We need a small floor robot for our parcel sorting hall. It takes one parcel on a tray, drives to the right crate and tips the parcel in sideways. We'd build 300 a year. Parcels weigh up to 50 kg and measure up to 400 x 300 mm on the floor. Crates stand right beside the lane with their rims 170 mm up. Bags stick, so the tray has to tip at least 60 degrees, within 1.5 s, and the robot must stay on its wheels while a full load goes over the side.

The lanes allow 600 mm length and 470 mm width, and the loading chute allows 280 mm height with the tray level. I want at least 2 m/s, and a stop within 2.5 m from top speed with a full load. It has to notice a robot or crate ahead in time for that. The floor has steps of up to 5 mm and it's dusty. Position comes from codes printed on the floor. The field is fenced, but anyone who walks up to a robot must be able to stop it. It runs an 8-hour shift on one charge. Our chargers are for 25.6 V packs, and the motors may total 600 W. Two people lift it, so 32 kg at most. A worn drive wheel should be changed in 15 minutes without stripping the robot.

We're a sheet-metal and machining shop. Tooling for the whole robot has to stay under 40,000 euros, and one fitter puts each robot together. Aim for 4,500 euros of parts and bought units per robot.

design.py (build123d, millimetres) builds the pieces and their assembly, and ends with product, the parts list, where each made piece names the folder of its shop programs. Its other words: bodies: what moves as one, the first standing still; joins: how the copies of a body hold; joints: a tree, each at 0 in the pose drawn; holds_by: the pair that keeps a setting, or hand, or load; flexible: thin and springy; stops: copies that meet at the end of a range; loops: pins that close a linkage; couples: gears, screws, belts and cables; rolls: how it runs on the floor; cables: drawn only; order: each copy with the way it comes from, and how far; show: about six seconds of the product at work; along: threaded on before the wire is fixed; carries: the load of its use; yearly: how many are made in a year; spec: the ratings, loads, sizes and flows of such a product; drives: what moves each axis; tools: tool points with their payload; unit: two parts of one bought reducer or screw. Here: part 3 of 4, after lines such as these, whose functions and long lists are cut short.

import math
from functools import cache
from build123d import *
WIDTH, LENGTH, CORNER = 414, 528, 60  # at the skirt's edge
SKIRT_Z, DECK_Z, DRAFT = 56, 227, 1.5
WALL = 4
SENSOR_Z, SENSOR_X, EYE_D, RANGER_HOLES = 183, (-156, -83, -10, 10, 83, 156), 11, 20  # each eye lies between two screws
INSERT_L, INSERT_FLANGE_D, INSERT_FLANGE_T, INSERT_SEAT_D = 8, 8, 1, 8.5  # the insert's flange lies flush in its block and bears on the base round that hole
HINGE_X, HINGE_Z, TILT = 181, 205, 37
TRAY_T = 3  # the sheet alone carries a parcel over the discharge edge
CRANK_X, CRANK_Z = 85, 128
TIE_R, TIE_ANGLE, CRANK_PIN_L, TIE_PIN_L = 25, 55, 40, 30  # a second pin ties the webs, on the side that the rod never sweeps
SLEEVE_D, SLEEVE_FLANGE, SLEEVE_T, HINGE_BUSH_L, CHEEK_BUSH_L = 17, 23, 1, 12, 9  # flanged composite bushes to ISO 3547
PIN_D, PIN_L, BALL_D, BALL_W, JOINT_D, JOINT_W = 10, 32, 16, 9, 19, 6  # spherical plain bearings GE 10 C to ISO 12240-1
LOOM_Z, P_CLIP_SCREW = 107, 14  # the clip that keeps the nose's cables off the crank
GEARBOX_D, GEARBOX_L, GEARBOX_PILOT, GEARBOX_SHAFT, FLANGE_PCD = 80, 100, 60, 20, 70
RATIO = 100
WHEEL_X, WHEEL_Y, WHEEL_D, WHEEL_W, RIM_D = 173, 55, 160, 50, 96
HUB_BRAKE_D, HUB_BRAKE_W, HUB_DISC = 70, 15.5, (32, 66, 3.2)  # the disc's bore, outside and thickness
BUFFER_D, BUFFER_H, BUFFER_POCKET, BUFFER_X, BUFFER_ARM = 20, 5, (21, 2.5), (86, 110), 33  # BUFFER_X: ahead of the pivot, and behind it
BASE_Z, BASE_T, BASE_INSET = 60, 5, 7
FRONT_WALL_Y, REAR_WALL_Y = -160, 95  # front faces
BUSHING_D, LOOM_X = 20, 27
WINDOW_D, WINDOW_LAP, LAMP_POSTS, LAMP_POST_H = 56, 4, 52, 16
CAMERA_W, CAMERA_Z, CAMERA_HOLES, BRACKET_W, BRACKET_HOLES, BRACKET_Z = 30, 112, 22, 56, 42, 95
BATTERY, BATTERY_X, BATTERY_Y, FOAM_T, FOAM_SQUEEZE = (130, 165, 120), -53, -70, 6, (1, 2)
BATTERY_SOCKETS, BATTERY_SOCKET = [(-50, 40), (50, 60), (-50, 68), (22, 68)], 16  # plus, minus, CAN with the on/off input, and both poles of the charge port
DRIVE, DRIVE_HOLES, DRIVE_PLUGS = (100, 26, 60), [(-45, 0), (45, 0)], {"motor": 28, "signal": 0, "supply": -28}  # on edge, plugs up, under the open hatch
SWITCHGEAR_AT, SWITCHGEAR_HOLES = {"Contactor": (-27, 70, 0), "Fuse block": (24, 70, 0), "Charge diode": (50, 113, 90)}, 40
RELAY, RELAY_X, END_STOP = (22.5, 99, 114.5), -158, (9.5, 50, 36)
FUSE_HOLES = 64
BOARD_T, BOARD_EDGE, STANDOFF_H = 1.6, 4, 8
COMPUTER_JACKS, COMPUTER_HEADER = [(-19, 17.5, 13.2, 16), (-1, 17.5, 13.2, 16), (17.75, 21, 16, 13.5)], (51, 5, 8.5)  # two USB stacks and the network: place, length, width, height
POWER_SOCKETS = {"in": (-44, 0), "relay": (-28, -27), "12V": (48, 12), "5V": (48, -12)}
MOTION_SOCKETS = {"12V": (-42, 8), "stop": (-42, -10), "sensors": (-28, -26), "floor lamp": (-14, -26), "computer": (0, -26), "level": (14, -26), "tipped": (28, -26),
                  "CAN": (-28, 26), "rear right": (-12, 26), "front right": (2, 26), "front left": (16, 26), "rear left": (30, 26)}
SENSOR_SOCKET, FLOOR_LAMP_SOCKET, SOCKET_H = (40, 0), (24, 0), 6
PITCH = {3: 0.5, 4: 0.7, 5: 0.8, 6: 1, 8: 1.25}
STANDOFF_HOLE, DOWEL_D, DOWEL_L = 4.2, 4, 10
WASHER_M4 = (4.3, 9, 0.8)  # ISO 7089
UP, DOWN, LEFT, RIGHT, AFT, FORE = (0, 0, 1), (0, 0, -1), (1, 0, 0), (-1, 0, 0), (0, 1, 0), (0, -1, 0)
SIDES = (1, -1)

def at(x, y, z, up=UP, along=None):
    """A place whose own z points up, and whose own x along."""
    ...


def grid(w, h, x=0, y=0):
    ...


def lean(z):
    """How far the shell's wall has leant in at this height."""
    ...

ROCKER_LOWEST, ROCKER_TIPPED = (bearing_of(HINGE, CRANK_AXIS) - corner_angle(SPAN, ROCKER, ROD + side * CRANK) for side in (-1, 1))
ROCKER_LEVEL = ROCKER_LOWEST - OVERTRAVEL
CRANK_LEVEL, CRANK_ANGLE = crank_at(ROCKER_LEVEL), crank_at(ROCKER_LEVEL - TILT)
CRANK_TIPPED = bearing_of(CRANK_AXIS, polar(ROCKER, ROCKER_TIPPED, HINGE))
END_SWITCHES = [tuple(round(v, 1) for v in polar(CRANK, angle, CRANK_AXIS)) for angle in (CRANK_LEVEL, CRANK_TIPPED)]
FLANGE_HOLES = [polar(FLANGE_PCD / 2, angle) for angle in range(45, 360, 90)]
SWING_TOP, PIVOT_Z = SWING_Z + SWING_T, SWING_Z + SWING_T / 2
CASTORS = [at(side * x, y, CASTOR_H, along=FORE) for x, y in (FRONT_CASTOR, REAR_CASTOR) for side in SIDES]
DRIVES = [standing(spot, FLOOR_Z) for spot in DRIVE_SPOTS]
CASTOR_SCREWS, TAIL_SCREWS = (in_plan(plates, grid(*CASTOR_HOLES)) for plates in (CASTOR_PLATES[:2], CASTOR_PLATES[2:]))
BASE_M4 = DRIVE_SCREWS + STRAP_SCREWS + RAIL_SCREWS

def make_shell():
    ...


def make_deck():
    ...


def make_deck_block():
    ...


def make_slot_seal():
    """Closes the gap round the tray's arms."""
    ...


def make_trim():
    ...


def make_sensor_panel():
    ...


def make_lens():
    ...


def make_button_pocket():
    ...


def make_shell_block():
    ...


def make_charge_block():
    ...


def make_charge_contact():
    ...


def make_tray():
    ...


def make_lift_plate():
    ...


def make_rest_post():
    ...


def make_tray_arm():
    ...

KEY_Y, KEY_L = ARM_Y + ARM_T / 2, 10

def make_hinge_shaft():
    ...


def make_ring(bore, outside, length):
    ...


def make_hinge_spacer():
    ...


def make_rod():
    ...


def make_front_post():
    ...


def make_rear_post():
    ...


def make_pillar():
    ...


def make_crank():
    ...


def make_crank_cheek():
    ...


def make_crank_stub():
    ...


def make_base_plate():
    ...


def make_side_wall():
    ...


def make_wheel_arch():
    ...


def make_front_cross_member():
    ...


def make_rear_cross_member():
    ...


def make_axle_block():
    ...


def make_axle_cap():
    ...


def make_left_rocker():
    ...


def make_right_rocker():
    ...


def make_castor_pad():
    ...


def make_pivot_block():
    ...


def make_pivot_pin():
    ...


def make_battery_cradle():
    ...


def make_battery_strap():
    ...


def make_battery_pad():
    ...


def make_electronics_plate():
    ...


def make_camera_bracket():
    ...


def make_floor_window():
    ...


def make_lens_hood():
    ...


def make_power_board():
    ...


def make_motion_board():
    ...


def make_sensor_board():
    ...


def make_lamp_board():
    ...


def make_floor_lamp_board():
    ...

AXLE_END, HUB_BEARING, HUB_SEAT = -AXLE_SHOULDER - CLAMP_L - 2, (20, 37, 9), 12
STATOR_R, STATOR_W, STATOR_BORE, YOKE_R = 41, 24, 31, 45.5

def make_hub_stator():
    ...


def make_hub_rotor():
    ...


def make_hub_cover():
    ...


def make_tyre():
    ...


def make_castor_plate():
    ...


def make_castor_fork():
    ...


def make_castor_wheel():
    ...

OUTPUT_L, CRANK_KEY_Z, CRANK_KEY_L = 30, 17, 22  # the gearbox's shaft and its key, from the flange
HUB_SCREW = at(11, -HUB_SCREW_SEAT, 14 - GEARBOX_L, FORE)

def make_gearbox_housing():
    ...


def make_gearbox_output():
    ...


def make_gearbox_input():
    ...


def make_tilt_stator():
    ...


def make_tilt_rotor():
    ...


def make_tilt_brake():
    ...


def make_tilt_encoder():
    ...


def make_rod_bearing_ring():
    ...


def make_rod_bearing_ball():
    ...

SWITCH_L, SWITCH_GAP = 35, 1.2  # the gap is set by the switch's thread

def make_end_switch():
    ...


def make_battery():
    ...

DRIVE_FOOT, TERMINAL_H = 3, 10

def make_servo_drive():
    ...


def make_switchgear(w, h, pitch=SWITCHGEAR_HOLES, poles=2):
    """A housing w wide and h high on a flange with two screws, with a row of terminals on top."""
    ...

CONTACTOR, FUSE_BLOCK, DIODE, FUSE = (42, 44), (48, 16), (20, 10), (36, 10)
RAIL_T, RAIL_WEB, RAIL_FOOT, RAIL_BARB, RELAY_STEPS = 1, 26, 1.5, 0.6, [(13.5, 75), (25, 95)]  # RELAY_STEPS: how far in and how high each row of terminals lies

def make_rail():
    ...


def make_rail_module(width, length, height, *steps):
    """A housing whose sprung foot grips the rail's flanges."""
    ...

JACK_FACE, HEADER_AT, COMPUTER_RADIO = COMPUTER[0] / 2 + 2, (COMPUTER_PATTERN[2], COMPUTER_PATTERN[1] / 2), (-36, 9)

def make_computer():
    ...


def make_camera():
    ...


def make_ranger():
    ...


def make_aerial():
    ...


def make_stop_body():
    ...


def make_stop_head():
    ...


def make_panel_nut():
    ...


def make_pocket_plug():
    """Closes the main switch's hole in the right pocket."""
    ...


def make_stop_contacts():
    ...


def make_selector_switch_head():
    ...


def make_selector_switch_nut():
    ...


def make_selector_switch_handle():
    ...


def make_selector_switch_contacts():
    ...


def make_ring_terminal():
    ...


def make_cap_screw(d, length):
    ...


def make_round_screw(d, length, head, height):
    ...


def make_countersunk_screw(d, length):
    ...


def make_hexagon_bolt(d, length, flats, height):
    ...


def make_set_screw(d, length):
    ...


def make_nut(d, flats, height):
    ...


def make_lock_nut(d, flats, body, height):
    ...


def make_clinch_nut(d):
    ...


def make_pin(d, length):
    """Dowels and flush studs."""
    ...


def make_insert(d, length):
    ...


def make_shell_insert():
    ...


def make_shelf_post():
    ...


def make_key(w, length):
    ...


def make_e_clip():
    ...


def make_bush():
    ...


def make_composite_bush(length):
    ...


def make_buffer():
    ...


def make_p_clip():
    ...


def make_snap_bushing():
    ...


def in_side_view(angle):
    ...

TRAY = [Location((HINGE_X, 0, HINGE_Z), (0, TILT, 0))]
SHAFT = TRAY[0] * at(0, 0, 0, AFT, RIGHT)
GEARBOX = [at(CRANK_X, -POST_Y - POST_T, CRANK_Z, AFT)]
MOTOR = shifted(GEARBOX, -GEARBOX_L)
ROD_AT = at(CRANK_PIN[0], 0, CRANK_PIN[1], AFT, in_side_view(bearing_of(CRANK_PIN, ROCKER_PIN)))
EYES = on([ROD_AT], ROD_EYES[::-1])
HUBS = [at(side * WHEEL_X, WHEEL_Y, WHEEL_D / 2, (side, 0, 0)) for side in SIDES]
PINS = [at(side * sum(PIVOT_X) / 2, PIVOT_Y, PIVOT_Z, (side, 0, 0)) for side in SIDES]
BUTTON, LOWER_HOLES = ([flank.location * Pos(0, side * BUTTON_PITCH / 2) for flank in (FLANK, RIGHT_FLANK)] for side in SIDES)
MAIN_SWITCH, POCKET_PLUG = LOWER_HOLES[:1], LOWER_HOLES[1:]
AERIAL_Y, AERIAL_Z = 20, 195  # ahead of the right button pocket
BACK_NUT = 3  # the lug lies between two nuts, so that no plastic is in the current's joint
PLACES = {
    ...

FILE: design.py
    "Aerial": [at(WALL + lean(AERIAL_Z) - WIDTH / 2, AERIAL_Y, AERIAL_Z, in_side_view(-DRAFT), AFT)],
}
PLACES |= {"Hub bearing outer ring": PLACES["Hub bearing inner ring"], "Rod bearing ball": EYES}


def placed(name, piece):
    return [place * piece for place in PLACES[name]]


if __name__ == "__main__":
    assembly = Compound(children=[
        *placed("Base plate", make_base_plate()),  # Base plate
        *placed("Side wall", make_side_wall()),  # Side wall
        *placed("Wheel arch", make_wheel_arch()),  # Wheel arch
        *placed("Front cross member", make_front_cross_member()),  # Front cross member
        *placed("Rear cross member", make_rear_cross_member()),  # Rear cross member
        *placed("Frame clinch nut", make_clinch_nut(4)),  # Frame clinch nut
        *placed("Cable bushing", make_snap_bushing()),  # Cable bushing
        *placed("Left rocker", make_left_rocker()),  # Left rocker
        *placed("Right rocker", make_right_rocker()),  # Right rocker
        *placed("Swing buffer", make_buffer()),  # Swing buffer
        *placed("Axle block", make_axle_block()),  # Axle block
        *placed("Dowel", make_pin(DOWEL_D, DOWEL_L)),  # Dowel
        *placed("Axle cap", make_axle_cap()),  # Axle cap
        *placed("Axle cap screw", make_cap_screw(5, 55)),  # Axle cap screw
        *placed("Hub stator", make_hub_stator()),  # Hub stator
        *placed("Hub rotor", make_hub_rotor()),  # Hub rotor
        *placed("Hub cover", make_hub_cover()),  # Hub cover
        *placed("Hub magnet ring", make_ring(2 * STATOR_R + 1, 2 * YOKE_R, 2 * HUB_SEAT)),  # Hub magnet ring
        *placed("Hub encoder", make_ring(30, 60, 5)),  # Hub encoder
        *placed("Hub seal", make_ring(HUB_BEARING[0] - 1, 30, 3.7)),  # Hub seal
        *placed("Hub bearing inner ring", make_ring(HUB_BEARING[0], 25, HUB_BEARING[2])),  # Hub bearing inner ring
        *placed("Hub bearing outer ring", make_ring(25.2, *HUB_BEARING[1:])),  # Hub bearing outer ring
        *placed("Hub brake", make_ring(HUB_BEARING[0], HUB_BRAKE_D, HUB_BRAKE_W)),  # Hub brake
        *placed("Hub brake disc", make_ring(*HUB_DISC)),  # Hub brake disc
        *placed("Tyre", make_tyre()),  # Tyre
        *placed("Pivot block", make_pivot_block()),  # Pivot block
        *placed("Pivot bush", make_bush()),  # Pivot bush
        *placed("Pivot pin", make_pivot_pin()),  # Pivot pin
        *placed("Pivot clip", make_e_clip()),  # Pivot clip
        *placed("Pivot clinch nut", make_clinch_nut(5)),  # Pivot clinch nut
        *placed("Pivot screw", make_cap_screw(5, 30)),  # Pivot screw
        *placed("Castor clinch nut", make_clinch_nut(5)),  # Castor clinch nut
        *placed("Castor pad", make_castor_pad()),  # Castor pad
        *placed("Castor plate", make_castor_plate()),  # Castor plate
        *placed("Castor fork", make_castor_fork()),  # Castor fork
        *placed("Castor wheel", make_castor_wheel()),  # Castor wheel
        *placed("Castor screw", make_round_screw(5, 20, 9.5, 2.75)),  # Castor screw
        *placed("Castor nut", make_lock_nut(5, 8, 4.7, 6.2)),  # Castor nut
        *placed("Floor window", make_floor_window()),  # Floor window
        *placed("Lens hood", make_lens_hood()),  # Lens hood
        *placed("Floor lamp standoff", make_ring(3, STANDOFF_HOLE, LAMP_POST_H)),  # Floor lamp standoff
        *placed("Floor lamp board", make_floor_lamp_board()),  # Floor lamp board
        *placed("Floor lamp screw", make_round_screw(3, 6, 5.6, 2.4)),  # Floor lamp screw
        *placed("Camera bracket", make_camera_bracket()),  # Camera bracket
        *placed("Floor camera", make_camera()),  # Floor camera
        *placed("Camera screw", make_round_screw(3, 6, 5.6, 2.4)),  # Camera screw
        *placed("Camera bracket screw", make_cap_screw(4, 10)),  # Camera bracket screw
        *placed("Servo drive", make_servo_drive()),  # Servo drive
        *placed("Drive screw", make_cap_screw(4, 10)),  # Drive screw
        *placed("Electronics plate", make_electronics_plate()),  # Electronics plate
        *placed("Plate clinch nut", make_clinch_nut(4)),  # Plate clinch nut
        *placed("Board standoff", make_ring(3, STANDOFF_HOLE, STANDOFF_H)),  # Board standoff
        *placed("Computer standoff", make_ring(2.5, STANDOFF_HOLE, STANDOFF_H)),  # Computer standoff
        *placed("Plate post", make_shelf_post()),  # Plate post
        *placed("Plate screw", make_round_screw(4, 10, 7.6, 2.2)),  # Plate screw
        *placed("Power board", make_power_board()),  # Power board
        *placed("Motion board", make_motion_board()),  # Motion board
        *placed("Computer", make_computer()),  # Computer
        *placed("Board screw", make_round_screw(3, 6, 5.6, 2.4)),  # Board screw
        *placed("Computer screw", make_round_screw(2.5, 6, 5, 2.1)),  # Computer screw
        *placed("Contactor", make_switchgear(*CONTACTOR)),  # Contactor
        *placed("Fuse block", make_switchgear(*FUSE_BLOCK, poles=4)),  # Fuse block
        *placed("Charge diode", make_switchgear(*DIODE)),  # Charge diode
        *placed("Switchgear screw", make_cap_screw(4, 10)),  # Switchgear screw
        *placed("Relay rail", make_rail()),  # Relay rail
        *placed("Rail screw", make_round_screw(4, 10, 7.6, 2.2)),  # Rail screw
        *placed("Safety relay", make_rail_module(*RELAY, *RELAY_STEPS)),  # Safety relay
        *placed("Rail end clamp", make_rail_module(*END_STOP)),  # Rail end clamp
        *placed("Battery cradle", make_battery_cradle()),  # Battery cradle
        *placed("Battery pad", make_battery_pad()),  # Battery pad
        *placed("Battery", make_battery()),  # Battery
        *placed("Battery strap", make_battery_strap()),  # Battery strap
        *placed("Strap screw", make_cap_screw(4, 14)),  # Strap screw
        *placed("Fuse stud", make_pin(4, 15)),  # Fuse stud
        *placed("Fuse holder", make_switchgear(*FUSE, FUSE_HOLES)),  # Fuse holder
        *placed("Fuse nut", make_lock_nut(4, 7, 3.2, 5)),  # Fuse nut
        *placed("Front post", make_front_post()),  # Front post
        *placed("Rear post", make_rear_post()),  # Rear post
        *placed("Rest post", make_rest_post()),  # Rest post
        *placed("Rest nut", make_nut(6, 10, 5.2)),  # Rest nut
        *placed("Rest bolt", make_hexagon_bolt(6, 25, 10, 4)),  # Rest bolt
        *placed("Rest screw", make_countersunk_screw(6, 16)),  # Rest screw
        *placed("Post screw", make_cap_screw(6, 16)),  # Post screw
        *placed("Pillar", make_pillar()),  # Pillar
        *placed("Pillar screw", make_round_screw(6, 20, 10.5, 3.3)),  # Pillar screw
        *placed("Hinge bush", make_composite_bush(HINGE_BUSH_L)),  # Hinge bush
        *placed("Hinge shaft", make_hinge_shaft()),  # Hinge shaft
        *placed("Hinge key", make_key(5, KEY_L)),  # Hinge key
        *placed("Hinge spacer", make_hinge_spacer()),  # Hinge spacer
        *placed("Tray arm", make_tray_arm()),  # Tray arm
        *placed("Rod pin", make_pin(PIN_D, PIN_L)),  # Rod pin
        *placed("Rod", make_rod()),  # Rod
        *placed("Rod bearing ring", make_rod_bearing_ring()),  # Rod bearing ring
        *placed("Rod bearing ball", make_rod_bearing_ball()),  # Rod bearing ball
        *placed("Crank", make_crank()),  # Crank
        *placed("Crank key", make_key(6, CRANK_KEY_L)),  # Crank key

        *placed("Crank set screw", make_set_screw(5, 6)),  # Crank set screw
        *placed("Crank pin", make_pin(PIN_D, CRANK_PIN_L)),  # Crank pin
        *placed("Tie pin", make_pin(PIN_D, TIE_PIN_L)),  # Tie pin
        *placed("Crank cheek", make_crank_cheek()),  # Crank cheek
        *placed("Cheek bush", make_composite_bush(CHEEK_BUSH_L)),  # Cheek bush
        *placed("Crank stub", make_crank_stub()),  # Crank stub
        *placed("Stub screw", make_cap_screw(8, 20)),  # Stub screw
        *placed("Cable clip", make_p_clip()),  # Cable clip
        *placed("Cable clip washer", make_ring(*WASHER_M4)),  # Cable clip washer
        *placed("Cable clip screw", make_cap_screw(4, 10)),  # Cable clip screw
        *placed("Gearbox housing", make_gearbox_housing()),  # Gearbox housing
        *placed("Gearbox input", make_gearbox_input()),  # Gearbox input
        *placed("Clamp hub screw", make_cap_screw(4, 12)),  # Clamp hub screw
        *placed("Gearbox output", make_gearbox_output()),  # Gearbox output
        *placed("Gearbox screw", make_cap_screw(6, 16)),  # Gearbox screw
        *placed("Tilt stator", make_tilt_stator()),  # Tilt stator
        *placed("Tilt rotor", make_tilt_rotor()),  # Tilt rotor
        *placed("Tilt brake", make_tilt_brake()),  # Tilt brake
        *placed("Tilt encoder", make_tilt_encoder()),  # Tilt encoder
        *placed("Motor screw", make_cap_screw(4, 12)),  # Motor screw
        *placed("End switch", make_end_switch()),  # End switch
        *placed("End switch nut", make_nut(8, 13, 4)),  # End switch nut
        *placed("Lift plate", make_lift_plate()),  # Lift plate
        *placed("Lift plate screw", make_round_screw(6, 20, 10.5, 3.3)),  # Lift plate screw
        *placed("Tray", make_tray()),  # Tray
        *placed("Tray stud", make_pin(4, 10)),  # Tray stud
        *placed("Tray nut", make_lock_nut(4, 7, 3.2, 5)),  # Tray nut
        *placed("Tray rest", make_buffer()),  # Tray rest
        *placed("Shell", make_shell()),  # Shell
        *placed("Shell block", make_shell_block()),  # Shell block
        *placed("Shell insert", make_shell_insert()),  # Shell insert
        *placed("Shell washer", make_ring(*WASHER_M4)),  # Shell washer
        *placed("Shell screw", make_round_screw(4, 12, 7.6, 2.2)),  # Shell screw
        *placed("Trim", make_trim()),  # Trim
        *placed("Deck", make_deck()),  # Deck
        *placed("Deck block", make_deck_block()),  # Deck block
        *placed("Deck insert", make_insert(3, 5)),  # Deck insert
        *placed("Deck screw", make_countersunk_screw(3, 10)),  # Deck screw
        *placed("Slot seal", make_slot_seal()),  # Slot seal
        *placed("Sensor panel", make_sensor_panel()),  # Sensor panel
        *placed("Ranger", make_ranger()),  # Ranger
        *placed("Ranger screw", make_round_screw(3, 6, 5.7, 1.65)),  # Ranger screw
        *placed("Sensor board", make_sensor_board()),  # Sensor board
        *placed("Front lens", make_lens()),  # Front lens
        *placed("Rear lens", make_lens()),  # Rear lens
        *placed("Lamp board", make_lamp_board()),  # Lamp board
        *placed("Lamp screw", make_round_screw(2.2, 6.5, 4.2, 1.8)),  # Lamp screw
        *placed("Button pocket", make_button_pocket()),  # Button pocket
        *placed("Stop button body", make_stop_body()),  # Stop button body
        *placed("Stop button head", make_stop_head()),  # Stop button head
        *placed("Stop button nut", make_panel_nut()),  # Stop button nut
        *placed("Stop button contacts", make_stop_contacts()),  # Stop button contacts
        *placed("Main switch", make_selector_switch_head()),  # Main switch
        *placed("Main switch handle", make_selector_switch_handle()),  # Main switch handle
        *placed("Main switch nut", make_selector_switch_nut()),  # Main switch nut
        *placed("Main switch contacts", make_selector_switch_contacts()),  # Main switch contacts
        *placed("Pocket plug", make_pocket_plug()),  # Pocket plug
        *placed("Charge block", make_charge_block()),  # Charge block
        *placed("Charge contact", make_charge_contact()),  # Charge contact
        *placed("Charge back nut", make_nut(6, 10, BACK_NUT)),  # Charge back nut
        *placed("Charge lug", make_ring_terminal()),  # Charge lug
        *placed("Charge nut", make_nut(6, 10, 5.2)),  # Charge nut
        *placed("Aerial", make_aerial()),  # Aerial
    ])


# ================================================================ the product's data
def copies(name, *numbers):
    return [f"{name}-{n}" for n in numbers or range(1, len(PLACES[name]) + 1)]


def of_side(n, *names):
    """The copies of these pieces on the left (1) or the right (2) rocker."""
    return [copy for name in names for copy in copies(name, *share(name, n))]


def share(name, n):
    half = len(PLACES[name]) // 2
    return range((n - 1) * half + 1, n * half + 1)


def tail_screws(n):
    return [len(CASTOR_SCREWS) + k for k in share("Castor nut", n)]


def whole_castor(n):
    return [f"Castor {part}-{n}" for part in ("plate", "fork", "wheel")]


def every(*names):
    return [copy for name in names for copy in copies(name)]


def digits(vector):
    return [round(v, 4) + 0 for v in vector]


def spot(place, x=0, y=0, z=0):
    return digits((place * Pos(x, y, z)).position)


def heading(place, way=UP):
    return digits((place * Pos(*way)).position - place.position)


def put(items, way, travel):
    return {"put": [items] if isinstance(items, str) else items, "from": digits(way), "travel": travel}


def fit(name, travel, *numbers, way=UP, then=None):
    """Steps that bring copies in along their own axis, those that come the same way at once; then: a further move, out of the shell."""
    ways = {}
    for copy in copies(name, *numbers):
        ways.setdefault(tuple(heading(PLACES[name][int(copy.rpartition("-")[2]) - 1], way)), []).append(copy)
    return [{"put": items, "path": [digits(v * travel for v in key), then]} if then else put(items, key, travel) for key, items in ways.items()]


def group(name, *steps):
    return {"group": name, "steps": [{"put": [step]} if isinstance(step, str) else step for step in steps]}


def joined(how, host, *names):
    return [[copy, host, how] for copy in every(*names)]


def made(folder, material, finish, **more):
    return {"folder": folder, "material": material, "finish": finish, **more}


def unit(name, material, finish, grams, *threads):
    return {"bought": name, "material": material, "finish": finish, "grams": grams, **({"threads": list(threads)} if threads else {})}


def thread(d, start, end, male=False, pitch=None):
    return {"male": male, "d": d, "pitch": pitch or PITCH[d], "from": digits(start), "to": digits(end)}


def hinge(name, parent, body, place, **more):
    return {"name": name, "type": "hinge", "on": parent, "moves": body, "at": spot(place), "axis": heading(place), **more}


BODY_PAINT, YELLOW = "#0b0d24 paint", "#f2d728 paint"
SHEET_ALLOY, PLATE_ALLOY, LINK_STEEL = "aluminium 5052-H32", "aluminium 6061-T6", "structural steel S355"
HUB_MOTOR = "hub servo motor 160 x 50, 24 V 200 W, 5 N m, 1024 line encoder and Hall sensors, with 3 N m spring brake"
TILT_MOTOR = "brushless servo motor 60 mm, 24 V 200 W, 0.64 N m, 3000 rpm, with encoder and 1.3 N m spring brake"
TILT_GEARBOX = "planetary gearbox 80 mm, 100:1, 60 N m, shaft 20 x 30"
CASTOR = "low swivel castor, top plate 60 x 48, 38 x 22 polyurethane on ball bearings, 50 kg"
ROD_BEARING = "spherical plain bearing GE 10 C, 10 x 19 x 9, PTFE-lined, 8.6 kN, 21.6 kN at rest"
STOP_BUTTON = "emergency stop button 22 mm, 32 mm head, key release, 2 NC"
SELECTOR = "panel selector switch 22 mm, 2 positions, maintained, 1 NO"
BUFFER = unit("self-adhesive rubber foot 20 x 5", "polyurethane", "black rubber", 1.5)
COMPOSITE = "mild steel strip with sintered bronze and PTFE lining"
CASTOR_NAMES = ["front left", "front right", "rear left", "rear right"]
BUFFER_REACH = BUFFER_ARM + 0.38 * BUFFER_D  # from the pivot to the far edge of a buffer's crown
SWING = round(math.degrees(math.atan((BASE_Z - SWING_TOP + BUFFER_POCKET[1] - BUFFER_H) / BUFFER_REACH)), 1)
HANDS = ((1, "left"), (2, "right"))
HUB_FIXED, HUB_TURNING = ("Hub stator", "Hub encoder", "Hub brake"), ("Hub rotor", "Hub cover", "Hub magnet ring", "Hub seal", "Hub brake disc", "Tyre")
TRAY_RANGE = [-TILT, round(ROCKER_LEVEL - ROCKER_TIPPED - TILT, 2)]
CRANK_RANGE = [round(CRANK_ANGLE - end, 2) for end in (CRANK_LEVEL, CRANK_TIPPED)]
TRAY_UP = heading(TRAY[0])
OUT_BELOW = [0, 0, -220]


def cable(d, finish, *corners, start="frame"):
    """A cable along straight runs, bent at each corner to 3.2 diameters; start: the body that holds its first end."""
    corners = [Vector(corner) for corner in corners]
    ways = [(b - a).normalized() for a, b in zip(corners, corners[1:])]
    points = []
    for corner, before, after in zip(corners[1:], ways, ways[1:]):
        setback = 3.2 * d * math.tan(math.radians(before.get_angle(after)) / 2)
        crown = corner + (after - before).normalized() * (math.hypot(setback, 3.2 * d) - 3.2 * d)
        points += [(corner - before * setback, before), (crown, (before + after).normalized()), (corner + after * setback, after)]
    return {"d": d, "finish": f"{finish} rubber",
            "through": [[start, digits(corners[0]), digits(ways[0])], *[["frame", digits(p), digits(way)] for p, way in points + [(corners[-1], ways[-1])]]]}


def upward(place, x, y, z, rise):
    """Out of a terminal on top of a unit, and up to that height."""
    end = spot(place, x, y, z)
    return [end, (*end[:2], rise)]


def socket(board_name, name, rise, aside=0):
    x, y = {"Power board": POWER_SOCKETS, "Motion board": MOTION_SOCKETS}[board_name][name]
    return upward(PLACES[board_name][0], x, y + aside, BOARD_T + SOCKET_H, rise)


def plug(drive, name, rise, along=0):
    return upward(DRIVES[drive], DRIVE_PLUGS[name] + along, 0, DRIVE[2] + TERMINAL_H, rise)


def terminal(name, x, y, rise):
    return upward(PLACES[name][0], x, y, {"Contactor": CONTACTOR, "Fuse block": FUSE_BLOCK, "Charge diode": DIODE}[name][1] + TERMINAL_H, rise)


def relay(row, x, rise, side=1):
    """row 0 is the lower one; side 1 the aft end."""
    inset, z = RELAY_STEPS[row]
    return upward(PLACES["Safety relay"][0], x, side * (RELAY[1] / 2 - inset + 6), z, rise)


def header(along, rise):
    return upward(PLACES["Computer"][0], HEADER_AT[0] + along, HEADER_AT[1], BOARD_T + COMPUTER_HEADER[2], rise)


def into_computer(run):
    """Into the upper jack of the middle USB stack."""
    return [spot(PLACES["Computer"][0], JACK_FACE + out, COMPUTER_JACKS[1][0], BOARD_T + 12) for out in (run, 0)]


def into_charge_port(pole):
    x, y = BATTERY_SOCKETS[-1]
    return [spot(PLACES["Battery"][0], x + 4 * pole, y + BATTERY_SOCKET / 2 + run, BATTERY[2] + BATTERY_SOCKET - 4) for run in (14, 0)]


def into_lamp(n):
    return [spot(PLACES["Lamp board"][n], z=-SOCKET_H - run) for run in (20, 0)]


def through_front(dx, dz):
    return [(LOOM_X + dx, y, LOOM_Z + dz) for y in (20, FRONT_WALL_Y - 45)]


# Rails
#   25.6 V, 40 A: battery - 40 A fuse - contactor - fuse block, 6 mm2; from there a 20 A fuse and 2.5 mm2 to each servo drive (12 A, 30 A for a second)
#   25.6 V, 2 A: battery - 5 A fuse - 1.5 mm2 - power board (3 A fuse), whose three converters stay on when the stop button is pressed
#   24 V, 0.25 A, regulated from 18 to 36 V: power board - safety relay and the contactor's coil (0.17 A)
#   12 V, 1 A: power board - motion board - four corner lamps, floor lamp, two end switches
#   5 V, 2 A: power board - computer - floor camera
#   3.3 V, 0.25 A: made on the motion board, for itself and for the sensor board with its six rangers
#   charge, 29.2 V, 12 A: tail contacts - diode - the battery's own charge port with its 15 A fuse, 2.5 mm2 out and back; the diode keeps the bare contacts dead
#   main switch: a few mA to the battery's on/off input. The pack then cuts its output, from which every rail comes; the charger reaches only the cells, so a docked robot is off too
# Drivers and inputs
#   left and right hub motor, with encoder, Hall sensors and brake: servo drives 1 and 2, one hybrid cable each, out of the axle's bore
#   tilt motor and its brake: servo drive 3, motor cable; tilt encoder: servo drive 3, encoder cable
#   CAN: motion board - servo drives 1, 2 and 3 - the battery's gauge, which reports charge, current and temperature
#   end switches, sensor board (I2C), lamps, state of the safety relay: motion board, a cable each; motion board - computer: serial
#   stop buttons: both contacts of each, in series with the other's, to the safety relay. Its instant contacts open each drive's quick-stop input by wire; 2 s later it drops the contactor, and all three
#   spring brakes shut. It resets only if the contactor's mirror contact has closed, and the drives then wait for a new enable.
# Sockets that differ in voltage or use differ in series or in the number of pins. Power board: battery JST VH 2, relay Micro-Fit 2, 12 V JST XH 2, 5 V Micro-Fit 2 x 2.
#   Motion board: 12 V JST XH 2, CAN JST XH 3, lamps JST PH 2, end switches JST PH 3, sensors JST PH 4, relay's state JST ZH 2, computer JST ZH 3
# Every lead from the shell ends in a keyed plug or a terminal under the hatch, and is connected after the shell is on.
# Signal, lamp and motor cables have several cores in one sheath; their plugs and the ties that bundle them aren't drawn
CABLES = [
    cable(5, "red", (-103, -38, 204), (-103, -58, 204), (-84, -58, 215), (-76, -58, 215)),  # battery - fuse holder
    cable(5, "red", (-30, -61, 215), (-9, -61, 215), *terminal("Contactor", -10, 0, 215)[::-1]),  # 40 A fuse - contactor
    cable(5, "red", (-16.5, 59, 176), (-16.5, 32, 176), (6, 32, 148), (6, 59, 148)),  # contactor - fuse block
    cable(5, "black", (5, -10, 202), (24, -10, 202), (24, 25, 202), *terminal("Fuse block", 18, -8, 202)[::-1]),  # battery - minus bar
    cable(3.5, "red", *terminal("Fuse block", 6, 8, 174), (78, 118, 174), *plug(0, "supply", 174, -5)[::-1]),  # left drive
    cable(3.5, "black", *terminal("Fuse block", 19, 8, 167), (84, 118, 167), *plug(0, "supply", 167, 5)[::-1]),
    cable(3.5, "red", *terminal("Fuse block", -18, 8, 172), (0, 104, 172), *plug(1, "supply", 172, 5)[::-1]),  # right drive
    cable(3.5, "black", (42, 81, 148), (42, 96, 148), (20, 104, 167), (-12, 124, 167), *plug(1, "supply", 167, -5)[::-1]),
    cable(3.5, "red", *terminal("Fuse block", -6, -6, 190), (0, 40, 200), (-128, 22, 208), (-141, -20, 208), (-141, -168, 208), *plug(2, "supply", 208, -5)[::-1]),  # tilt drive
    cable(3.5, "black", *terminal("Fuse block", 17, -1, 186), (0, 46, 205), (-128, 27, 213), (-141, -20, 213), (-141, -168, 213), *plug(2, "supply", 213, 5)[::-1]),
    *[cable(6, "black", spot(hub, z=AXLE_END + 1), (side * 76, WHEEL_Y, WHEEL_D / 2), (side * 76, 72, 160), *plug(n, "motor", 160)[::-1], start=f"{hand} rocker")
      for n, (side, hand, hub) in enumerate(zip(SIDES, ("left", "right"), HUBS))],  # hub motors
    cable(7, "orange", *plug(2, "motor", 165, -5), (-10, -191, 165), (12, -191, CRANK_Z), (43, -191, CRANK_Z)),  # tilt motor and brake
    cable(5, "green", *plug(2, "motor", 152, 5), (-15, -222, 152), (15, -233, CRANK_Z), (45, -233, CRANK_Z)),  # tilt encoder
    cable(3, "red", (-30, -79, 215), (-2, -79, 215), (-2, 120, 215), *socket("Power board", "in", 200, 2)[::-1]),  # 5 A fuse - power board
    cable(3, "black", *terminal("Fuse block", 16, 4, 187), (10, 112, 187), *socket("Power board", "in", 187, -2)[::-1]),
    cable(3, "black", *socket("Power board", "relay", 184), (-140, 90, 184), (-151, 20, 184), *relay(0, 7, 184)[::-1]),  # the safety relay's supply
    cable(4, "black", *relay(0, 0, 190), (-158, 20, 190), (-100, 76, 190), (-70, 76, 162), (-48, 76, 162)),  # the contactor's coil and mirror contact
    cable(4.5, "yellow", (134, 162, 167), (134, 162, 219), (-130, 100, 219), (-165, 20, 200), *relay(1, -7, 200)[::-1]),  # left stop button
    cable(4.5, "yellow", (134, 172, 167), (134, 172, 219), (-134, 172, 219), (-134, 172, 167)),  # right stop button; its return cores are crimped to the relay's beside the left one
    cable(3, "grey", *socket("Motion board", "stop", 195), (-120, 106, 195), (-158, 20, 195), *relay(1, 0, 195)[::-1]),  # the safety relay's state
    cable(3, "yellow", *relay(0, -7, 177), (-165, 20, 177), (-135, 105, 177), *plug(1, "signal", 177, 6)[::-1]),  # quick stop: right drive, left drive, tilt drive
    cable(3, "yellow", *plug(1, "signal", 180), (0, 158, 180), *plug(0, "signal", 180)[::-1]),
    cable(3, "yellow", *relay(0, 0, 170, -1), (-140, -186, 170), *plug(2, "signal", 170, -6)[::-1]),
    cable(2, "blue", (130, 167, 87), (123, 167, 87), (123, 190, 110), (123, 190, 201), (0, 137, 201), (-106, 76, 201), (-106, 30, 197), (-106, 6, 197)),  # main switch - battery, and back
    cable(2, "blue", (130, 167, 117), (123, 167, 117), (123, 184, 135), (123, 184, 198.5), (0, 134, 198.5), (-101, 74, 198.5), (-101, 30, 197), (-101, 6, 197)),
    cable(3, "black", *socket("Power board", "12V", 157), (22, 150, 157), *socket("Motion board", "12V", 157)[::-1]),
    cable(3.5, "black", *socket("Power board", "5V", 159), (-2, 150, 159), *header(-22, 159)[::-1]),  # computer
    cable(3, "grey", *socket("Motion board", "computer", 153), (40, 163, 153), (-6, 130, 153), *header(-14, 154)[::-1]),
    cable(4, "black", (-15, 46, 103), (-60, 46, 103), (-60, 46, 140), (-62, 80, 153), (-94, 104, 153), *into_computer(18)),  # floor camera
    cable(1.5, "black", spot(PLACES["Aerial"][0], 40, 0, 1), (-197, 85, AERIAL_Z), (-150, 85, 208), *upward(PLACES["Computer"][0], *COMPUTER_RADIO, BOARD_T + 3, 208)[::-1]),  # aerial
    cable(4, "violet", *socket("Motion board", "CAN", 186), *plug(0, "signal", 186, 6)[::-1]),  # CAN: left drive, right drive, tilt drive, battery
    cable(4, "violet", *plug(0, "signal", 191, -6), *plug(1, "signal", 191, -4.5)[::-1]),
    cable(4, "violet", *plug(1, "signal", 200, -9), (-146, 60, 200), (-146, -168, 200), *plug(2, "signal", 200)[::-1]),
    cable(4, "violet", *plug(2, "signal", 204, 6), (-116, -130, 204), (-127, -90, 204), (-127, -2, 204), (-111, -2, 204)),
    cable(3, "black", *socket("Motion board", "level", 162), (END_SWITCHES[0][0], 76, 162), *[spot(PLACES["End switch"][0], z=SWITCH_L + run) for run in (18, 0)]),
    cable(3, "black", *socket("Motion board", "tipped", 196), (END_SWITCHES[1][0], 76, 196), *[spot(PLACES["End switch"][1], z=SWITCH_L + run) for run in (18, 0)]),
    cable(3, "white", *socket("Motion board", "floor lamp", 153), (91, 148, 153), (82, 110, 150), (56, 84, 150), (56, 84, 100), (30, 80, 92), (-24, 80, 102),
          *[spot(PLACES["Floor lamp board"][0], *FLOOR_LAMP_SOCKET, -SOCKET_H - run) for run in (18, 0)]),
    cable(4.5, "grey", *socket("Motion board", "sensors", 168), (73, 100, 161), (72, 84, 140), (70, 66, 116), (LOOM_X + 8, 58, LOOM_Z + 3), *through_front(0, 3), (-40, -207, 183),
          spot(PLACES["Sensor board"][0], *SENSOR_SOCKET, BOARD_T + SOCKET_H)),
    cable(3, "white", *socket("Motion board", "front right", 176), (20, 130, 176), (54, 52, 179), (54, 52, 118), (24, 48, 100), *through_front(-2.5, -2.5), (-20, -222, 120), (-110, -222, 120), *into_lamp(1)),
    cable(3, "white", *socket("Motion board", "front left", 183), (24, 140, 183), (58, 45, 183), (58, 45, 120), (30, 44, 104), *through_front(2.5, -2.5), (55, -214, 83), (122, -214, 83), *into_lamp(0)),
    cable(3, "white", *socket("Motion board", "rear right", 165), (20, 222, 165), (-120, 222, 165), (-146, 201, 145), *into_lamp(3)),
    cable(3, "white", *socket("Motion board", "rear left", 155), (125, 216, 155), (146, 203, 140), *into_lamp(2)),
    cable(3.5, "red", (-18, 246.5, 119), (-18, 246.5, 150), (-18, 226, 206), *terminal("Charge diode", 5, 0, 206)[::-1]),  # charge contacts - diode - charge port, and back
    cable(3.5, "red", *terminal("Charge diode", -5, 0, 220), (-27, 62, 220), *into_charge_port(1)),
    cable(3.5, "black", (18, 246.5, 119), (18, 246.5, 150), (18, 226, 211), (18, 120, 211), (-18, 94, 211), (-44, 66, 220), *into_charge_port(-1)),
]


product = {
    "name": "Parcel sorting robot with tilt tray",
    "yearly": 300,
    "pieces": {
        "Base plate": made("base_plate", SHEET_ALLOY, "aluminium"),
        "Side wall": made("side_wall", SHEET_ALLOY, "aluminium"),
        "Wheel arch": made("wheel_arch", SHEET_ALLOY, "aluminium"),
        "Front cross member": made("front_cross_member", SHEET_ALLOY, "aluminium"),
        "Rear cross member": made("rear_cross_member", SHEET_ALLOY, "aluminium"),
        "Frame clinch nut": {"bought": "CLINCH M4"},
        "Cable bushing": unit("open snap bushing for a 20 mm hole, 3 mm panel, nylon", "pa6", "black plastic", 0.9),
        "Left rocker": made("left_rocker", PLATE_ALLOY, "black anodised aluminium"),
        "Right rocker": made("right_rocker", PLATE_ALLOY, "black anodised aluminium"),
        "Swing buffer": BUFFER,
        "Axle block": made("axle_block", PLATE_ALLOY, "aluminium"),
        "Dowel": {"bought": "ISO2338 4x10"},
        "Axle cap": made("axle_cap", PLATE_ALLOY, "aluminium"),
        "Axle cap screw": {"bought": "ISO4762 M5x55"},
        "Hub stator": unit(HUB_MOTOR, "steel", "bright steel", 900),
        "Hub rotor": unit(HUB_MOTOR, "aluminium", "#26262a paint", 380),
        "Hub cover": unit(HUB_MOTOR, "aluminium", "#26262a paint", 100),
        "Hub magnet ring": unit(HUB_MOTOR, "steel", "nickel", 220),
        "Hub encoder": unit(HUB_MOTOR, "FR4", "green plastic", 20),
        "Hub seal": unit(HUB_MOTOR, "rubber NBR", "black rubber", 4),
        "Hub bearing inner ring": unit(HUB_MOTOR, "bearing steel", "bright steel", 12),
        "Hub bearing outer ring": unit(HUB_MOTOR, "bearing steel", "bright steel", 26),
        "Hub brake": unit(HUB_MOTOR, "steel", "dark grey paint", 350),
        "Hub brake disc": unit(HUB_MOTOR, "steel", "bright steel", 65),
        "Tyre": unit(HUB_MOTOR, "rubber", "black rubber", 720),
        "Pivot block": made("pivot_block", PLATE_ALLOY, "aluminium"),
        "Pivot bush": unit("flanged plain bush 8 x 10 x 10, flange 15, plastic", "filled pa6 with solid lubricant", "dark grey plastic", 0.6),
        "Pivot pin": made("pivot_pin", "stainless steel 303", "stainless steel"),
        "Pivot clip": {"bought": "DIN6799 6"},
        "Pivot clinch nut": {"bought": "CLINCH M5"},
        "Pivot screw": {"bought": "ISO4762 M5x30"},
        "Castor clinch nut": {"bought": "CLINCH M5"},
        "Castor pad": made("castor_pad", PLATE_ALLOY, "aluminium"),
        "Castor plate": unit(CASTOR, "steel", "zinc steel", 45),
        "Castor fork": unit(CASTOR, "steel", "#55585e paint", 55),
        "Castor wheel": unit(CASTOR, "polyurethane", "black rubber", 36),
        "Castor screw": {"bought": "ISO7380 M5x20"},
        "Castor nut": {"bought": "ISO7040 M5"},
        "Floor window": made("floor_window", "acrylic", "clear"),
        "Lens hood": made("lens_hood", "ABS", "black plastic"),
        "Floor lamp standoff": {"bought": "STANDOFF M3x16"},
        "Floor lamp board": made("floor_lamp_board", "FR4", "white plastic"),
        "Floor lamp screw": {"bought": "ISO7045 M3x6"},
        "Camera bracket": made("camera_bracket", SHEET_ALLOY, "aluminium"),
        "Floor camera": unit("USB camera, global shutter, M12 lens, 5 V 1 W", "aluminium", "black paint", 40, *[thread(3, (x, y, 0), (x, y, -6)) for x, y in grid(CAMERA_HOLES, CAMERA_HOLES)]),
        "Camera screw": {"bought": "ISO7045 M3x6"},
        "Camera bracket screw": {"bought": "ISO4762 M4x10"},
        "Servo drive": unit("servo drive 24 V, 12 A, 30 A peak, CAN, with quick-stop input and brake output", "aluminium", "#2a2f38 paint", 210),
        "Drive screw": {"bought": "ISO4762 M4x10"},
        "Electronics plate": made("electronics_plate", SHEET_ALLOY, "aluminium"),
        "Plate clinch nut": {"bought": "CLINCH M4"},
        "Board standoff": {"bought": "STANDOFF M3x8"},
        "Computer standoff": {"bought": "STANDOFF M2.5x8"},
        "Plate post": unit("hexagon standoff M4 x 60, female-female, 7 across flats, brass", "brass", "brass", 20, thread(4, (0, 0, 0), (0, 0, 10)), thread(4, (0, 0, 60), (0, 0, 50))),
        "Plate screw": {"bought": "ISO7380 M4x10"},
        "Power board": made("power_board", "FR4", "green plastic"),
        "Motion board": made("motion_board", "FR4", "green plastic"),
        "Computer": unit("single-board computer 85 x 56 in the Raspberry Pi B format, with Wi-Fi, aerial socket and heat sink, 5 V 7 W", "FR4", "#1f6f4a plastic", 85),
        "Board screw": {"bought": "ISO7045 M3x6"},
        "Computer screw": {"bought": "ISO7045 M2.5x6"},
        "Contactor": unit("DC contactor 50 A with mirror contact, coil 24 V 2 W with suppressor", "pa6", "black plastic", 130),
        "Fuse block": unit("fuse block 32 V 60 A with three 20 A blade fuses and minus bar", "pa6", "grey plastic", 70),
        "Charge diode": unit("Schottky diode module 45 V 30 A, insulated base", "pa6", "black plastic", 30),
        "Switchgear screw": {"bought": "ISO4762 M4x10"},
        "Relay rail": unit("top-hat rail 35 x 7.5, EN 60715, 45 long, with two holes", "steel", "zinc steel", 15),
        "Rail screw": {"bought": "ISO7380 M4x10"},
        "Safety relay": unit("two-channel safety relay 24 V 2 W for top-hat rail, with instant and delayed contacts and feedback loop", "pa6", "yellow plastic", 200),
        "Rail end clamp": unit("end clamp for top-hat rail, 9.5 wide", "pa6", "grey plastic", 12),
        "Battery cradle": made("battery_cradle", SHEET_ALLOY, "aluminium"),
        "Battery pad": made("battery_pad", "foam", "dark grey foam"),
        "Battery": unit("LiFePO4 battery pack 25.6 V 20 Ah, with protection board, thermistor, CAN charge gauge, on/off input for its output, and a separate charge port fused at 15 A", "ABS", "#2456a8 plastic", 4600),
        "Battery strap": made("battery_strap", SHEET_ALLOY, "aluminium"),
        "Strap screw": {"bought": "ISO4762 M4x14"},
        "Fuse stud": {"bought": "STUD M4x15"},
        "Fuse holder": unit("two-way fuse holder 32 V with fuses of 40 A and 5 A", "pa6", "black plastic", 60),
        "Fuse nut": {"bought": "ISO10511 M4"},
        "Front post": made("front_post", PLATE_ALLOY, "aluminium"),
        "Rear post": made("rear_post", PLATE_ALLOY, "aluminium"),
        "Rest post": made("rest_post", PLATE_ALLOY, "aluminium"),
        "Rest nut": {"bought": "ISO4032 M6"},
        "Rest bolt": {"bought": "ISO4017 M6x25"},
        "Rest screw": {"bought": "ISO10642 M6x16"},
        "Post screw": {"bought": "ISO4762 M6x16"},
        "Pillar": made("pillar", PLATE_ALLOY, "aluminium"),
        "Pillar screw": {"bought": "ISO7380 M6x20"},
        "Hinge bush": unit("flanged composite bush 15 x 17 x 12, flange 23", COMPOSITE, "tin-plated steel", 5.9),
        "Hinge shaft": made("hinge_shaft", "steel C45", "blackened steel"),
        "Hinge key": unit("parallel key DIN6885 A 5 x 5 x 10, steel C45", "steel C45", "bright steel", 1.8),
        "Hinge spacer": made("hinge_spacer", PLATE_ALLOY, "aluminium"),
        "Tray arm": made("tray_arm", PLATE_ALLOY, YELLOW),
        "Rod pin": {"bought": "ISO2338 10x32"},
        "Rod": made("rod", LINK_STEEL, "zinc steel"),
        "Rod bearing ring": unit(ROD_BEARING, "bearing steel", "blackened steel", 6),
        "Rod bearing ball": unit(ROD_BEARING, "bearing steel", "chrome", 6),
        "Crank": made("crank", "steel C45", "blackened steel"),
        "Crank key": unit("parallel key DIN6885 A 6 x 6 x 22, steel C45", "steel C45", "bright steel", 5.8),
        "Crank set screw": {"bought": "ISO4026 M5x6"},
        "Crank pin": {"bought": "ISO2338 10x40"},
        "Tie pin": {"bought": "ISO2338 10x30"},
        "Crank cheek": made("crank_cheek", LINK_STEEL, "blackened steel"),
        "Cheek bush": unit("flanged composite bush 15 x 17 x 9, flange 23", COMPOSITE, "tin-plated steel", 4.8),
        "Crank stub": made("crank_stub", "steel C45", "blackened steel"),
        "Stub screw": {"bought": "ISO4762 M8x20"},
        "Cable clip": unit("nylon P-clip 12 mm, 10 wide, M4, black", "pa6", "black plastic", 0.95) | {"flexible": True},
        "Cable clip washer": {"bought": "ISO7089 M4"},
        "Cable clip screw": {"bought": "ISO4762 M4x10"},
        "Gearbox housing": unit(TILT_GEARBOX, "steel", "#30343c paint", 1350, *[thread(6, (x, y, 0), (x, y, -13)) for x, y in FLANGE_HOLES],
                                *[thread(4, (x, y, -GEARBOX_L), (x, y, 9 - GEARBOX_L)) for x, y in FLANGE_HOLES]),
        "Gearbox input": unit(TILT_GEARBOX, "steel", "bright steel", 350, thread(4, spot(HUB_SCREW, z=-5), spot(HUB_SCREW, z=-15))),
        "Clamp hub screw": {"bought": "ISO4762 M4x12"},
        "Gearbox output": unit(TILT_GEARBOX, "steel", "bright steel", 520),
        "Gearbox screw": {"bought": "ISO4762 M6x16"},
        "Tilt stator": unit(TILT_MOTOR, "aluminium", "black paint", 680),
        "Tilt rotor": unit(TILT_MOTOR, "steel", "bright steel", 280),
        "Tilt brake": unit(TILT_MOTOR, "steel", "dark grey paint", 330),
        "Tilt encoder": unit(TILT_MOTOR, "pa6", "red plastic", 60),
        "Motor screw": {"bought": "ISO4762 M4x12"},
        "End switch": unit("inductive proximity switch M8 x 1, 2 mm, 12 V NPN", "brass", "nickel", 14, thread(8, (0, 0, 0), (0, 0, SWITCH_L), True, 1)),
        "End switch nut": {"bought": "ISO4035 M8x1"},
        "Lift plate": made("lift_plate", PLATE_ALLOY, YELLOW),
        "Lift plate screw": {"bought": "ISO7380 M6x20"},
        "Tray": made("tray", SHEET_ALLOY, YELLOW),
        "Tray stud": {"bought": "STUD M4x10", "finish": YELLOW},
        "Tray nut": {"bought": "ISO10511 M4"},
        "Tray rest": BUFFER,
        "Shell": made("shell", "ABS", BODY_PAINT),
        "Shell block": made("shell_block", "ABS", "black plastic"),
        "Shell insert": unit("flanged heat-set insert M4 x 8, flange 8 x 1, for a 5.6 hole, brass", "brass", "brass", 1.1, thread(4, (0, 0, 0), (0, 0, -INSERT_L))),
        "Shell washer": {"bought": "ISO7089 M4"},
        "Shell screw": {"bought": "ISO7380 M4x12"},
        "Trim": made("trim", "aluminium 6063-T6", YELLOW),
        "Deck": made("deck", SHEET_ALLOY, BODY_PAINT),
        "Deck block": made("deck_block", "ABS", "black plastic"),
        "Deck insert": {"bought": "INSERT M3x5"},
        "Deck screw": {"bought": "ISO10642 M3x10", "finish": "blackened steel"},
        "Slot seal": made("slot_seal", "rubber EPDM", "black rubber"),
        "Sensor panel": made("sensor_panel", "acrylic", "#020203 plastic"),
        "Ranger": unit("infrared time-of-flight distance sensor, 4 m, 3.3 V, I2C", "PC", "#3a3f4c plastic", 5, *[thread(3, (0, side * RANGER_HOLES / 2, 0), (0, side * RANGER_HOLES / 2, -5)) for side in SIDES]),
        "Ranger screw": {"bought": "ISO7380 M3x6", "finish": "blackened steel"},
        "Sensor board": made("sensor_board", "FR4", "green plastic"),
        "Front lens": made("lens", "PC", "#fff4d2 plastic"),
        "Rear lens": made("lens", "PC", "#ffc04a plastic"),
        "Lamp board": made("lamp_board", "FR4", "white plastic"),
        "Lamp screw": {"bought": "TAPPING 2.2x6.5"},
        "Button pocket": made("button_pocket", "ABS", "black plastic"),
        "Stop button body": unit(STOP_BUTTON, "pa6", "black plastic", 14, thread(22, (0, 0, -13), (0, 0, -0.5), True, 1.5)),
        "Stop button head": unit(STOP_BUTTON, "pa6", "#e0161c plastic", 9),
        "Stop button nut": unit(STOP_BUTTON, "pa6", "grey plastic", 4, thread(22, (0, 0, 0), (0, 0, 6), pitch=1.5)),
        "Stop button contacts": unit(STOP_BUTTON, "pa6", "grey plastic", 28),
        "Main switch": unit(SELECTOR, "pa6", "black plastic", 12, thread(22, (0, 0, -2), (0, 0, -16), True, 1.5)),
        "Main switch handle": unit(SELECTOR, "pa6", "black plastic", 7),
        "Main switch nut": unit(SELECTOR, "pa6", "grey plastic", 2.5, thread(22, (0, 0, -2), (0, 0, -6.87), pitch=1.5)),
        "Main switch contacts": unit(SELECTOR, "pa6", "grey plastic", 20),
        "Pocket plug": unit("snap-in blanking plug for a 22 mm panel hole, nylon", "pa6", "black plastic", 1.9),
        "Charge block": made("charge_block", "ABS V0", "black plastic"),
        "Charge contact": made("charge_contact", "brass C360", "nickel"),
        "Charge back nut": {"bought": "ISO4035 M6"},
        "Charge lug": unit("crimp ring terminal M6, 2.5 mm2", "copper", "tin", 2),
        "Charge nut": {"bought": "ISO4032 M6"},
        "Aerial": unit("self-adhesive Wi-Fi aerial, 2.4 and 5 GHz", "ABS", "black plastic", 5),
    },
    "bodies": {
        "frame": every("Base plate"),
        **{f"{side} rocker": [f"{side.title()} rocker-1", f"Castor plate-{n + 2}", *copies("Dowel", 2 * n - 1, 2 * n), *copies("Castor screw", *tail_screws(n)),
                              *of_side(n, "Swing buffer", "Pivot pin", "Pivot clip", "Axle block", "Axle cap", "Axle cap screw", "Castor nut", "Hub bearing inner ring", *HUB_FIXED)] for n, side in HANDS},
        **{f"{side} wheel": [f"{name}-{n}" for name in HUB_TURNING] + copies("Hub bearing outer ring", 2 * n - 1, 2 * n) for n, side in HANDS},
        **{f"{name} fork": copies("Castor fork", n) for n, name in enumerate(CASTOR_NAMES, 1)},
        **{f"{name} castor": copies("Castor wheel", n) for n, name in enumerate(CASTOR_NAMES, 1)},
        "tray": every("Tray", "Tray stud", "Tray nut", "Tray rest", "Lift plate", "Lift plate screw", "Tray arm", "Hinge shaft", "Hinge key", "Hinge spacer", "Rod pin") + copies("Rod bearing ball", 1),
        "crank": every("Crank", "Crank key", "Crank set screw", "Crank pin", "Tie pin", "Crank cheek", "Cheek bush", "Gearbox output") + copies("Rod bearing ball", 2),
        "rod": every("Rod", "Rod bearing ring"),
        "tilt rotor": every("Tilt rotor", "Gearbox input", "Clamp hub screw"),
        **{f"{side} stop button": copies("Stop button head", n) for n, side in HANDS},
        "main switch": every("Main switch handle"),
    },
    # Machine screws are locked: medium thread locker in metal, a nylon patch where they lie in or near plastic.
    "joins": [
        *joined("weld", "Base plate-1", "Side wall", "Wheel arch", "Front cross member", "Rear cross member"),  # TIG, stitched
        *[[arch, wall, "weld"] for arch, wall in zip(every("Wheel arch"), every("Side wall"))],
        *[[wall, member, "weld"] for wall in every("Side wall") for member in every("Front cross member", "Rear cross member")],
        *[[nut, "Base plate-1" if n < len(BASE_M4) else "Rear cross member-1", "press"] for n, nut in enumerate(every("Frame clinch nut"))],
        *joined("press", "Base plate-1", "Castor clinch nut", "Pivot clinch nut"),
        *[[buffer, f"{side.title()} rocker-1", "glue"] for n, side in HANDS for buffer in of_side(n, "Swing buffer")],
        *[[bush, block, "press"] for bush, block in zip(every("Pivot bush"), every("Pivot block"))],
        *[[clip, f"Pivot pin-{n // 2 + 1}", "snap"] for n, clip in enumerate(every("Pivot clip"))],
        *[[dowel, host, "press"] for dowel, host in zip(every("Dowel"), copies("Axle block", 1, 1, 2, 2) + every("Front post", "Rear post", "Pivot block"))],
        *joined("snap", "Front cross member-1", "Cable bushing"),
        *joined("snap", "Button pocket-2", "Pocket plug"),
        ["Safety relay-1", "Relay rail-1", "snap"],
        ["Rail end clamp-1", "Relay rail-1", "clamp"],
        *joined("press", "Base plate-1", "Floor lamp standoff"),
        *joined("glue", "Base plate-1", "Floor window"),  # silicone
        *joined("glue", "Floor window-1", "Lens hood"),  # black silicone
        *joined("press", "Electronics plate-1", "Plate clinch nut", "Board standoff", "Computer standoff"),
        *joined("press", "Battery strap-1", "Fuse stud"),
        *[[pad, "Battery cradle-1" if n < 2 else "Battery strap-1", "glue"] for n, pad in enumerate(every("Battery pad"))],
        *[[bush, host, "press"] for bush, host in zip(every("Hinge bush", "Cheek bush"), every("Front post", "Rear post", "Crank cheek"))],
        *joined("press", "Rod-1", "Rod bearing ring"),
        *joined("press", "Crank-1", "Crank pin", "Tie pin"),
        *joined("press", "Rod pin-1", "Tray arm"),
        ["Gearbox input-1", "Tilt rotor-1", "clamp"],
        *joined("press", "Tray-1", "Tray stud"),  # the studs are clinched in before the coating
        *joined("glue", "Lift plate-1", "Tray rest"),
        *joined("glue", "Shell-1", "Shell block", "Deck block", "Charge block", "Button pocket"),  # ABS cement
        *joined("glue", "Shell-1", "Trim", "Sensor panel", "Front lens", "Rear lens", "Aerial"),  # elastic polyurethane; the aerial is self-adhesive
        *[[insert, block, "press"] for insert, block in zip(every("Shell insert", "Deck insert"), every("Shell block", "Deck block"))],  # set with heat, their knurls melt in
        *joined("glue", "Deck-1", "Slot seal"),
        *joined("solder", "Sensor board-1", "Ranger"),  # by pins through the board, which aren't drawn
    ],
    "joints": [
        *[hinge(f"{side} rocker", "frame", f"{side} rocker", at(*spot(PINS[n - 1]), LEFT), range=[-SWING, SWING]) for n, side in HANDS],
        *[hinge(f"{side} wheel", f"{side} rocker", f"{side} wheel", at(*spot(HUBS[n - 1]), LEFT)) for n, side in HANDS],
        hinge("tray", "frame", "tray", SHAFT, range=TRAY_RANGE),
        hinge("tilt crank", "frame", "crank", GEARBOX[0], range=CRANK_RANGE),
        hinge("rod", "crank", "rod", ROD_AT),
        hinge("tilt rotor", "frame", "tilt rotor", MOTOR[0]),
        *[hinge(f"{name} swivel", parent, f"{name} fork", castor) for name, parent, castor in zip(CASTOR_NAMES, ("frame", "frame", "left rocker", "right rocker"), CASTORS)],
        *[hinge(f"{name} castor", f"{name} fork", f"{name} castor", PLACES["Castor wheel"][n]) for n, name in enumerate(CASTOR_NAMES)],
        *[{"name": f"{side} stop button", "type": "slide", "on": "frame", "moves": f"{side} stop button", "at": spot(BUTTON[n - 1]), "axis": heading(BUTTON[n - 1], DOWN), "range": [0, 5],
           "holds_by": [f"Stop button body-{n}", f"Stop button head-{n}"]} for n, side in HANDS],
        hinge("main switch", "frame", "main switch", MAIN_SWITCH[0], range=[-90, 0], holds_by=["Main switch-1", "Main switch handle-1"]),
    ],
    "loops": [{"between": ["rod", "tray"], "at": spot(EYES[0]), "axis": AFT}],
    "couples": [{"follows": "tilt rotor", "drive": "tilt crank", "ratio": RATIO, "between": ["Gearbox input-1", "Gearbox output-1"], "unit": True}],
    "stops": [{"joint": f"{side} rocker", "at": end, "between": [buffer, "Base plate-1"]} for n, side in HANDS for end, buffer in zip((-SWING, SWING), of_side(n, "Swing buffer"))],

    "drives": [
        *[{"joint": f"{side} wheel", "by": [f"Hub stator-{n}", f"Hub rotor-{n}"], "rated": 5, "peak": 12, "speed": 1800, "brake": True} for n, side in HANDS],  # the motors' speed; the drives are set to 1432, which is 2 m/s
        # 0.64 N m x 100 x 0.9 at the crank gives at least 97 N m at the tray, and half a turn takes 1 s. Lifting, the drive limits the peak to 1.6 times the gearbox's rating.
        # Over the whole down stroke it allows 2 N m at the crank beyond what the empty tray took when it was homed, and lifts again at more, or if it lags:
        # under 80 N on a hand under the cross bar, under 130 N at the tongue. A parcel that sticks keeps the tray up.
        # That is a setting of the drive and no guard: the robot works in a fenced field, and is switched off for service.
        {"joint": "tilt crank", "by": ["Tilt stator-1", "Tilt rotor-1"], "rated": 57, "peak": 96, "speed": 180, "brake": True},
    ],
    "tools": [{"on": "Tray-1", "at": spot(PLACES["Tray"][0], z=TRAY_T), "payload_kg": 50}],
    "rolls": {"along": FORE, "wheels": [["left wheel", "Tyre-1"], ["right wheel", "Tyre-2"], *[[f"{name} castor", f"Castor wheel-{n}"] for n, name in enumerate(CASTOR_NAMES, 1)]]},
    "cables": CABLES,
    "order": [
        {"put": ["Base plate-1"]},
        put(every("Side wall"), UP, 20),
        put(every("Front cross member", "Rear cross member"), UP, 80),
        put(every("Wheel arch"), UP, 110),
        *fit("Frame clinch nut", 15), *fit("Castor clinch nut", 15), *fit("Pivot clinch nut", 15),
        *fit("Floor lamp standoff", 25, way=DOWN),
        *fit("Cable bushing", 15),
        *fit("Plate post", 100), *fit("Plate screw", 20, 1, 2, 3, 4),
        *[group(f"rest {n}", f"Rest bolt-{n}", *fit("Rest nut", 30, n, way=DOWN), *fit("Rest post", 30, n, way=DOWN)) for n in (1, 2)],
        put(["@rest 1", "@rest 2"], UP, 150), *fit("Rest screw", 30),
        *fit("Castor pad", 20, way=DOWN), *[put(whole_castor(n), DOWN, 20) for n in (1, 2)], *fit("Castor screw", 60, *range(1, len(CASTOR_SCREWS) + 1)),
        # Each drive module is built on the bench; with four screws out and its cable unplugged, it drops out again for a change of wheels.
        *[group(f"axle block {n}", f"Axle block-{n}", *fit("Dowel", 15, 2 * n - 1, 2 * n)) for n in (1, 2)],
        *[group(f"pivot {n}", f"Pivot block-{n}", *fit("Pivot bush", 15, n), *fit("Dowel", 15, 6 + n)) for n in (1, 2, 3, 4)],
        *[group(f"{side} drive module", f"{side.title()} rocker-1", *fit("Swing buffer", 15, *share("Swing buffer", n)),
                put(whole_castor(n + 2), DOWN, 20), *fit("Castor screw", 60, *tail_screws(n)), *fit("Castor nut", 20, *share("Castor nut", n)),
                put(f"@axle block {n}", UP, 20), put(f"@pivot {2 * n - 1}", inward, 30), put(f"@pivot {2 * n}", outward, 30), *fit("Pivot pin", 110, n), put(of_side(n, "Pivot clip"), UP, 20),
                put(of_side(n, *HUB_FIXED, *HUB_TURNING, "Hub bearing inner ring", "Hub bearing outer ring"), outward, 60),
                *fit("Axle cap", 40, n), *fit("Axle cap screw", 80, *share("Axle cap screw", n))) for (n, side), outward, inward in zip(HANDS, (LEFT, RIGHT), (RIGHT, LEFT))],
        *[put(f"@{side} drive module", DOWN, 170) for _, side in HANDS], *fit("Pivot screw", 40),
        *fit("Floor window", 100), *fit("Lens hood", 100), put("Floor lamp board-1", UP, 100), *fit("Floor lamp screw", 100),
        *fit("Servo drive", 100), *fit("Drive screw", 100),
        *fit("Relay rail", 100), *fit("Rail screw", 100), put("Safety relay-1", UP, 100), put("Rail end clamp-1", RIGHT, 40),
        group("camera", "Camera bracket-1", put("Floor camera-1", DOWN, 60), *fit("Camera screw", 15)),
        put("@camera", UP, 110), *fit("Camera bracket screw", 20, then=[0, -60, 0]),
        group("electronics", "Electronics plate-1", *fit("Plate clinch nut", 15), *fit("Board standoff", 25, way=DOWN), *fit("Computer standoff", 25, way=DOWN),
              put(every(*SWITCHGEAR_AT), UP, 30), *fit("Switchgear screw", 80)),
        put("@electronics", UP, 70), *fit("Plate screw", 80, 5, 6, 7, 8),
        put(every("Power board", "Motion board", "Computer"), UP, 70), *fit("Board screw", 70), *fit("Computer screw", 70),
        group("rod", "Rod-1", *[put([f"Rod bearing ring-{n}", f"Rod bearing ball-{n}"], AFT, 15) for n in (1, 2)]),
        group("arms", "Hinge shaft-1", *fit("Hinge key", 15), put("Tray arm-1", FORE, 40), put("Rod pin-1", AFT, 70), put("@rod", AFT, 60), put("Tray arm-2", AFT, 40),
              *fit("Hinge spacer", 25)),
        group("front post", "Front post-1", *fit("Hinge bush", 15, 1), *fit("Dowel", 15, 5)),
        group("rear post", "Rear post-1", *fit("Hinge bush", 15, 2), *fit("Dowel", 15, 6), *fit("Crank stub", 15), *fit("Stub screw", 30)),
        group("crank", "Crank-1", *fit("Crank pin", 20), *fit("Tie pin", 20)),
        group("cheek", "Crank cheek-1", *fit("Cheek bush", 15)),
        group("tilt unit", {"put": ["@front post"]}, put(every("Gearbox housing", "Gearbox input", "Gearbox output"), FORE, 50), *fit("Gearbox screw", 40),
              put(every("Tilt stator", "Tilt rotor", "Tilt brake", "Tilt encoder"), FORE, 40), *fit("Motor screw", 120), *fit("Clamp hub screw", 50), *fit("Crank key", 4, then=[0, 60, 0]), put("@crank", AFT, 40),
              *fit("Crank set screw", 100), put("@arms", AFT, 60), put("@cheek", AFT, 40), put(every("Pillar"), AFT, 80), put("@rear post", AFT, 40),
              *fit("Pillar screw", 30), *fit("End switch", 40), *fit("End switch nut", 30),
              *fit("Cable clip", 20), *fit("Cable clip washer", 20), *fit("Cable clip screw", 20)),
        put("@tilt unit", UP, 150), *fit("Post screw", 30),
        *fit("Battery cradle", 150), *fit("Battery pad", 150, 1, 2), *fit("Battery", 170),
        group("strap", "Battery strap-1", *fit("Fuse stud", 130, way=DOWN), *fit("Battery pad", 130, 3, way=DOWN), *fit("Fuse holder", 20), *fit("Fuse nut", 40)),
        put("@strap", UP, 170), *fit("Strap screw", 170),
        *[group(f"{name} block {n}", f"{name} block-{n}", *fit(f"{name} insert", 10, n)) for name in ("Shell", "Deck") for n in range(1, len(PLACES[f"{name} block"]) + 1)],
        *[group(f"lamp {n}", lens, *fit("Lamp board", 20, n, way=DOWN), *fit("Lamp screw", 20, 2 * n - 1, 2 * n)) for n, lens in enumerate(every("Front lens", "Rear lens"), 1)],
        group("sensors", "Sensor board-1", *fit("Ranger", 20)),
        group("buttons", "Button pocket-1", put(["Stop button body-1", "Stop button head-1"], LEFT, 60), put("Stop button nut-1", RIGHT, 20), put("Stop button contacts-1", RIGHT, 20),
              put(every("Main switch", "Main switch handle"), LEFT, 60), put("Main switch nut-1", RIGHT, 20), put("Main switch contacts-1", RIGHT, 20)),
        group("right button", "Button pocket-2", put(["Stop button body-2", "Stop button head-2"], RIGHT, 60), put("Stop button nut-2", LEFT, 20), put("Stop button contacts-2", LEFT, 20),
              *fit("Pocket plug", 20)),
        group("charge port", "Charge block-1", *fit("Charge contact", 30), *fit("Charge back nut", 20), *fit("Charge lug", 20), *fit("Charge nut", 20)),
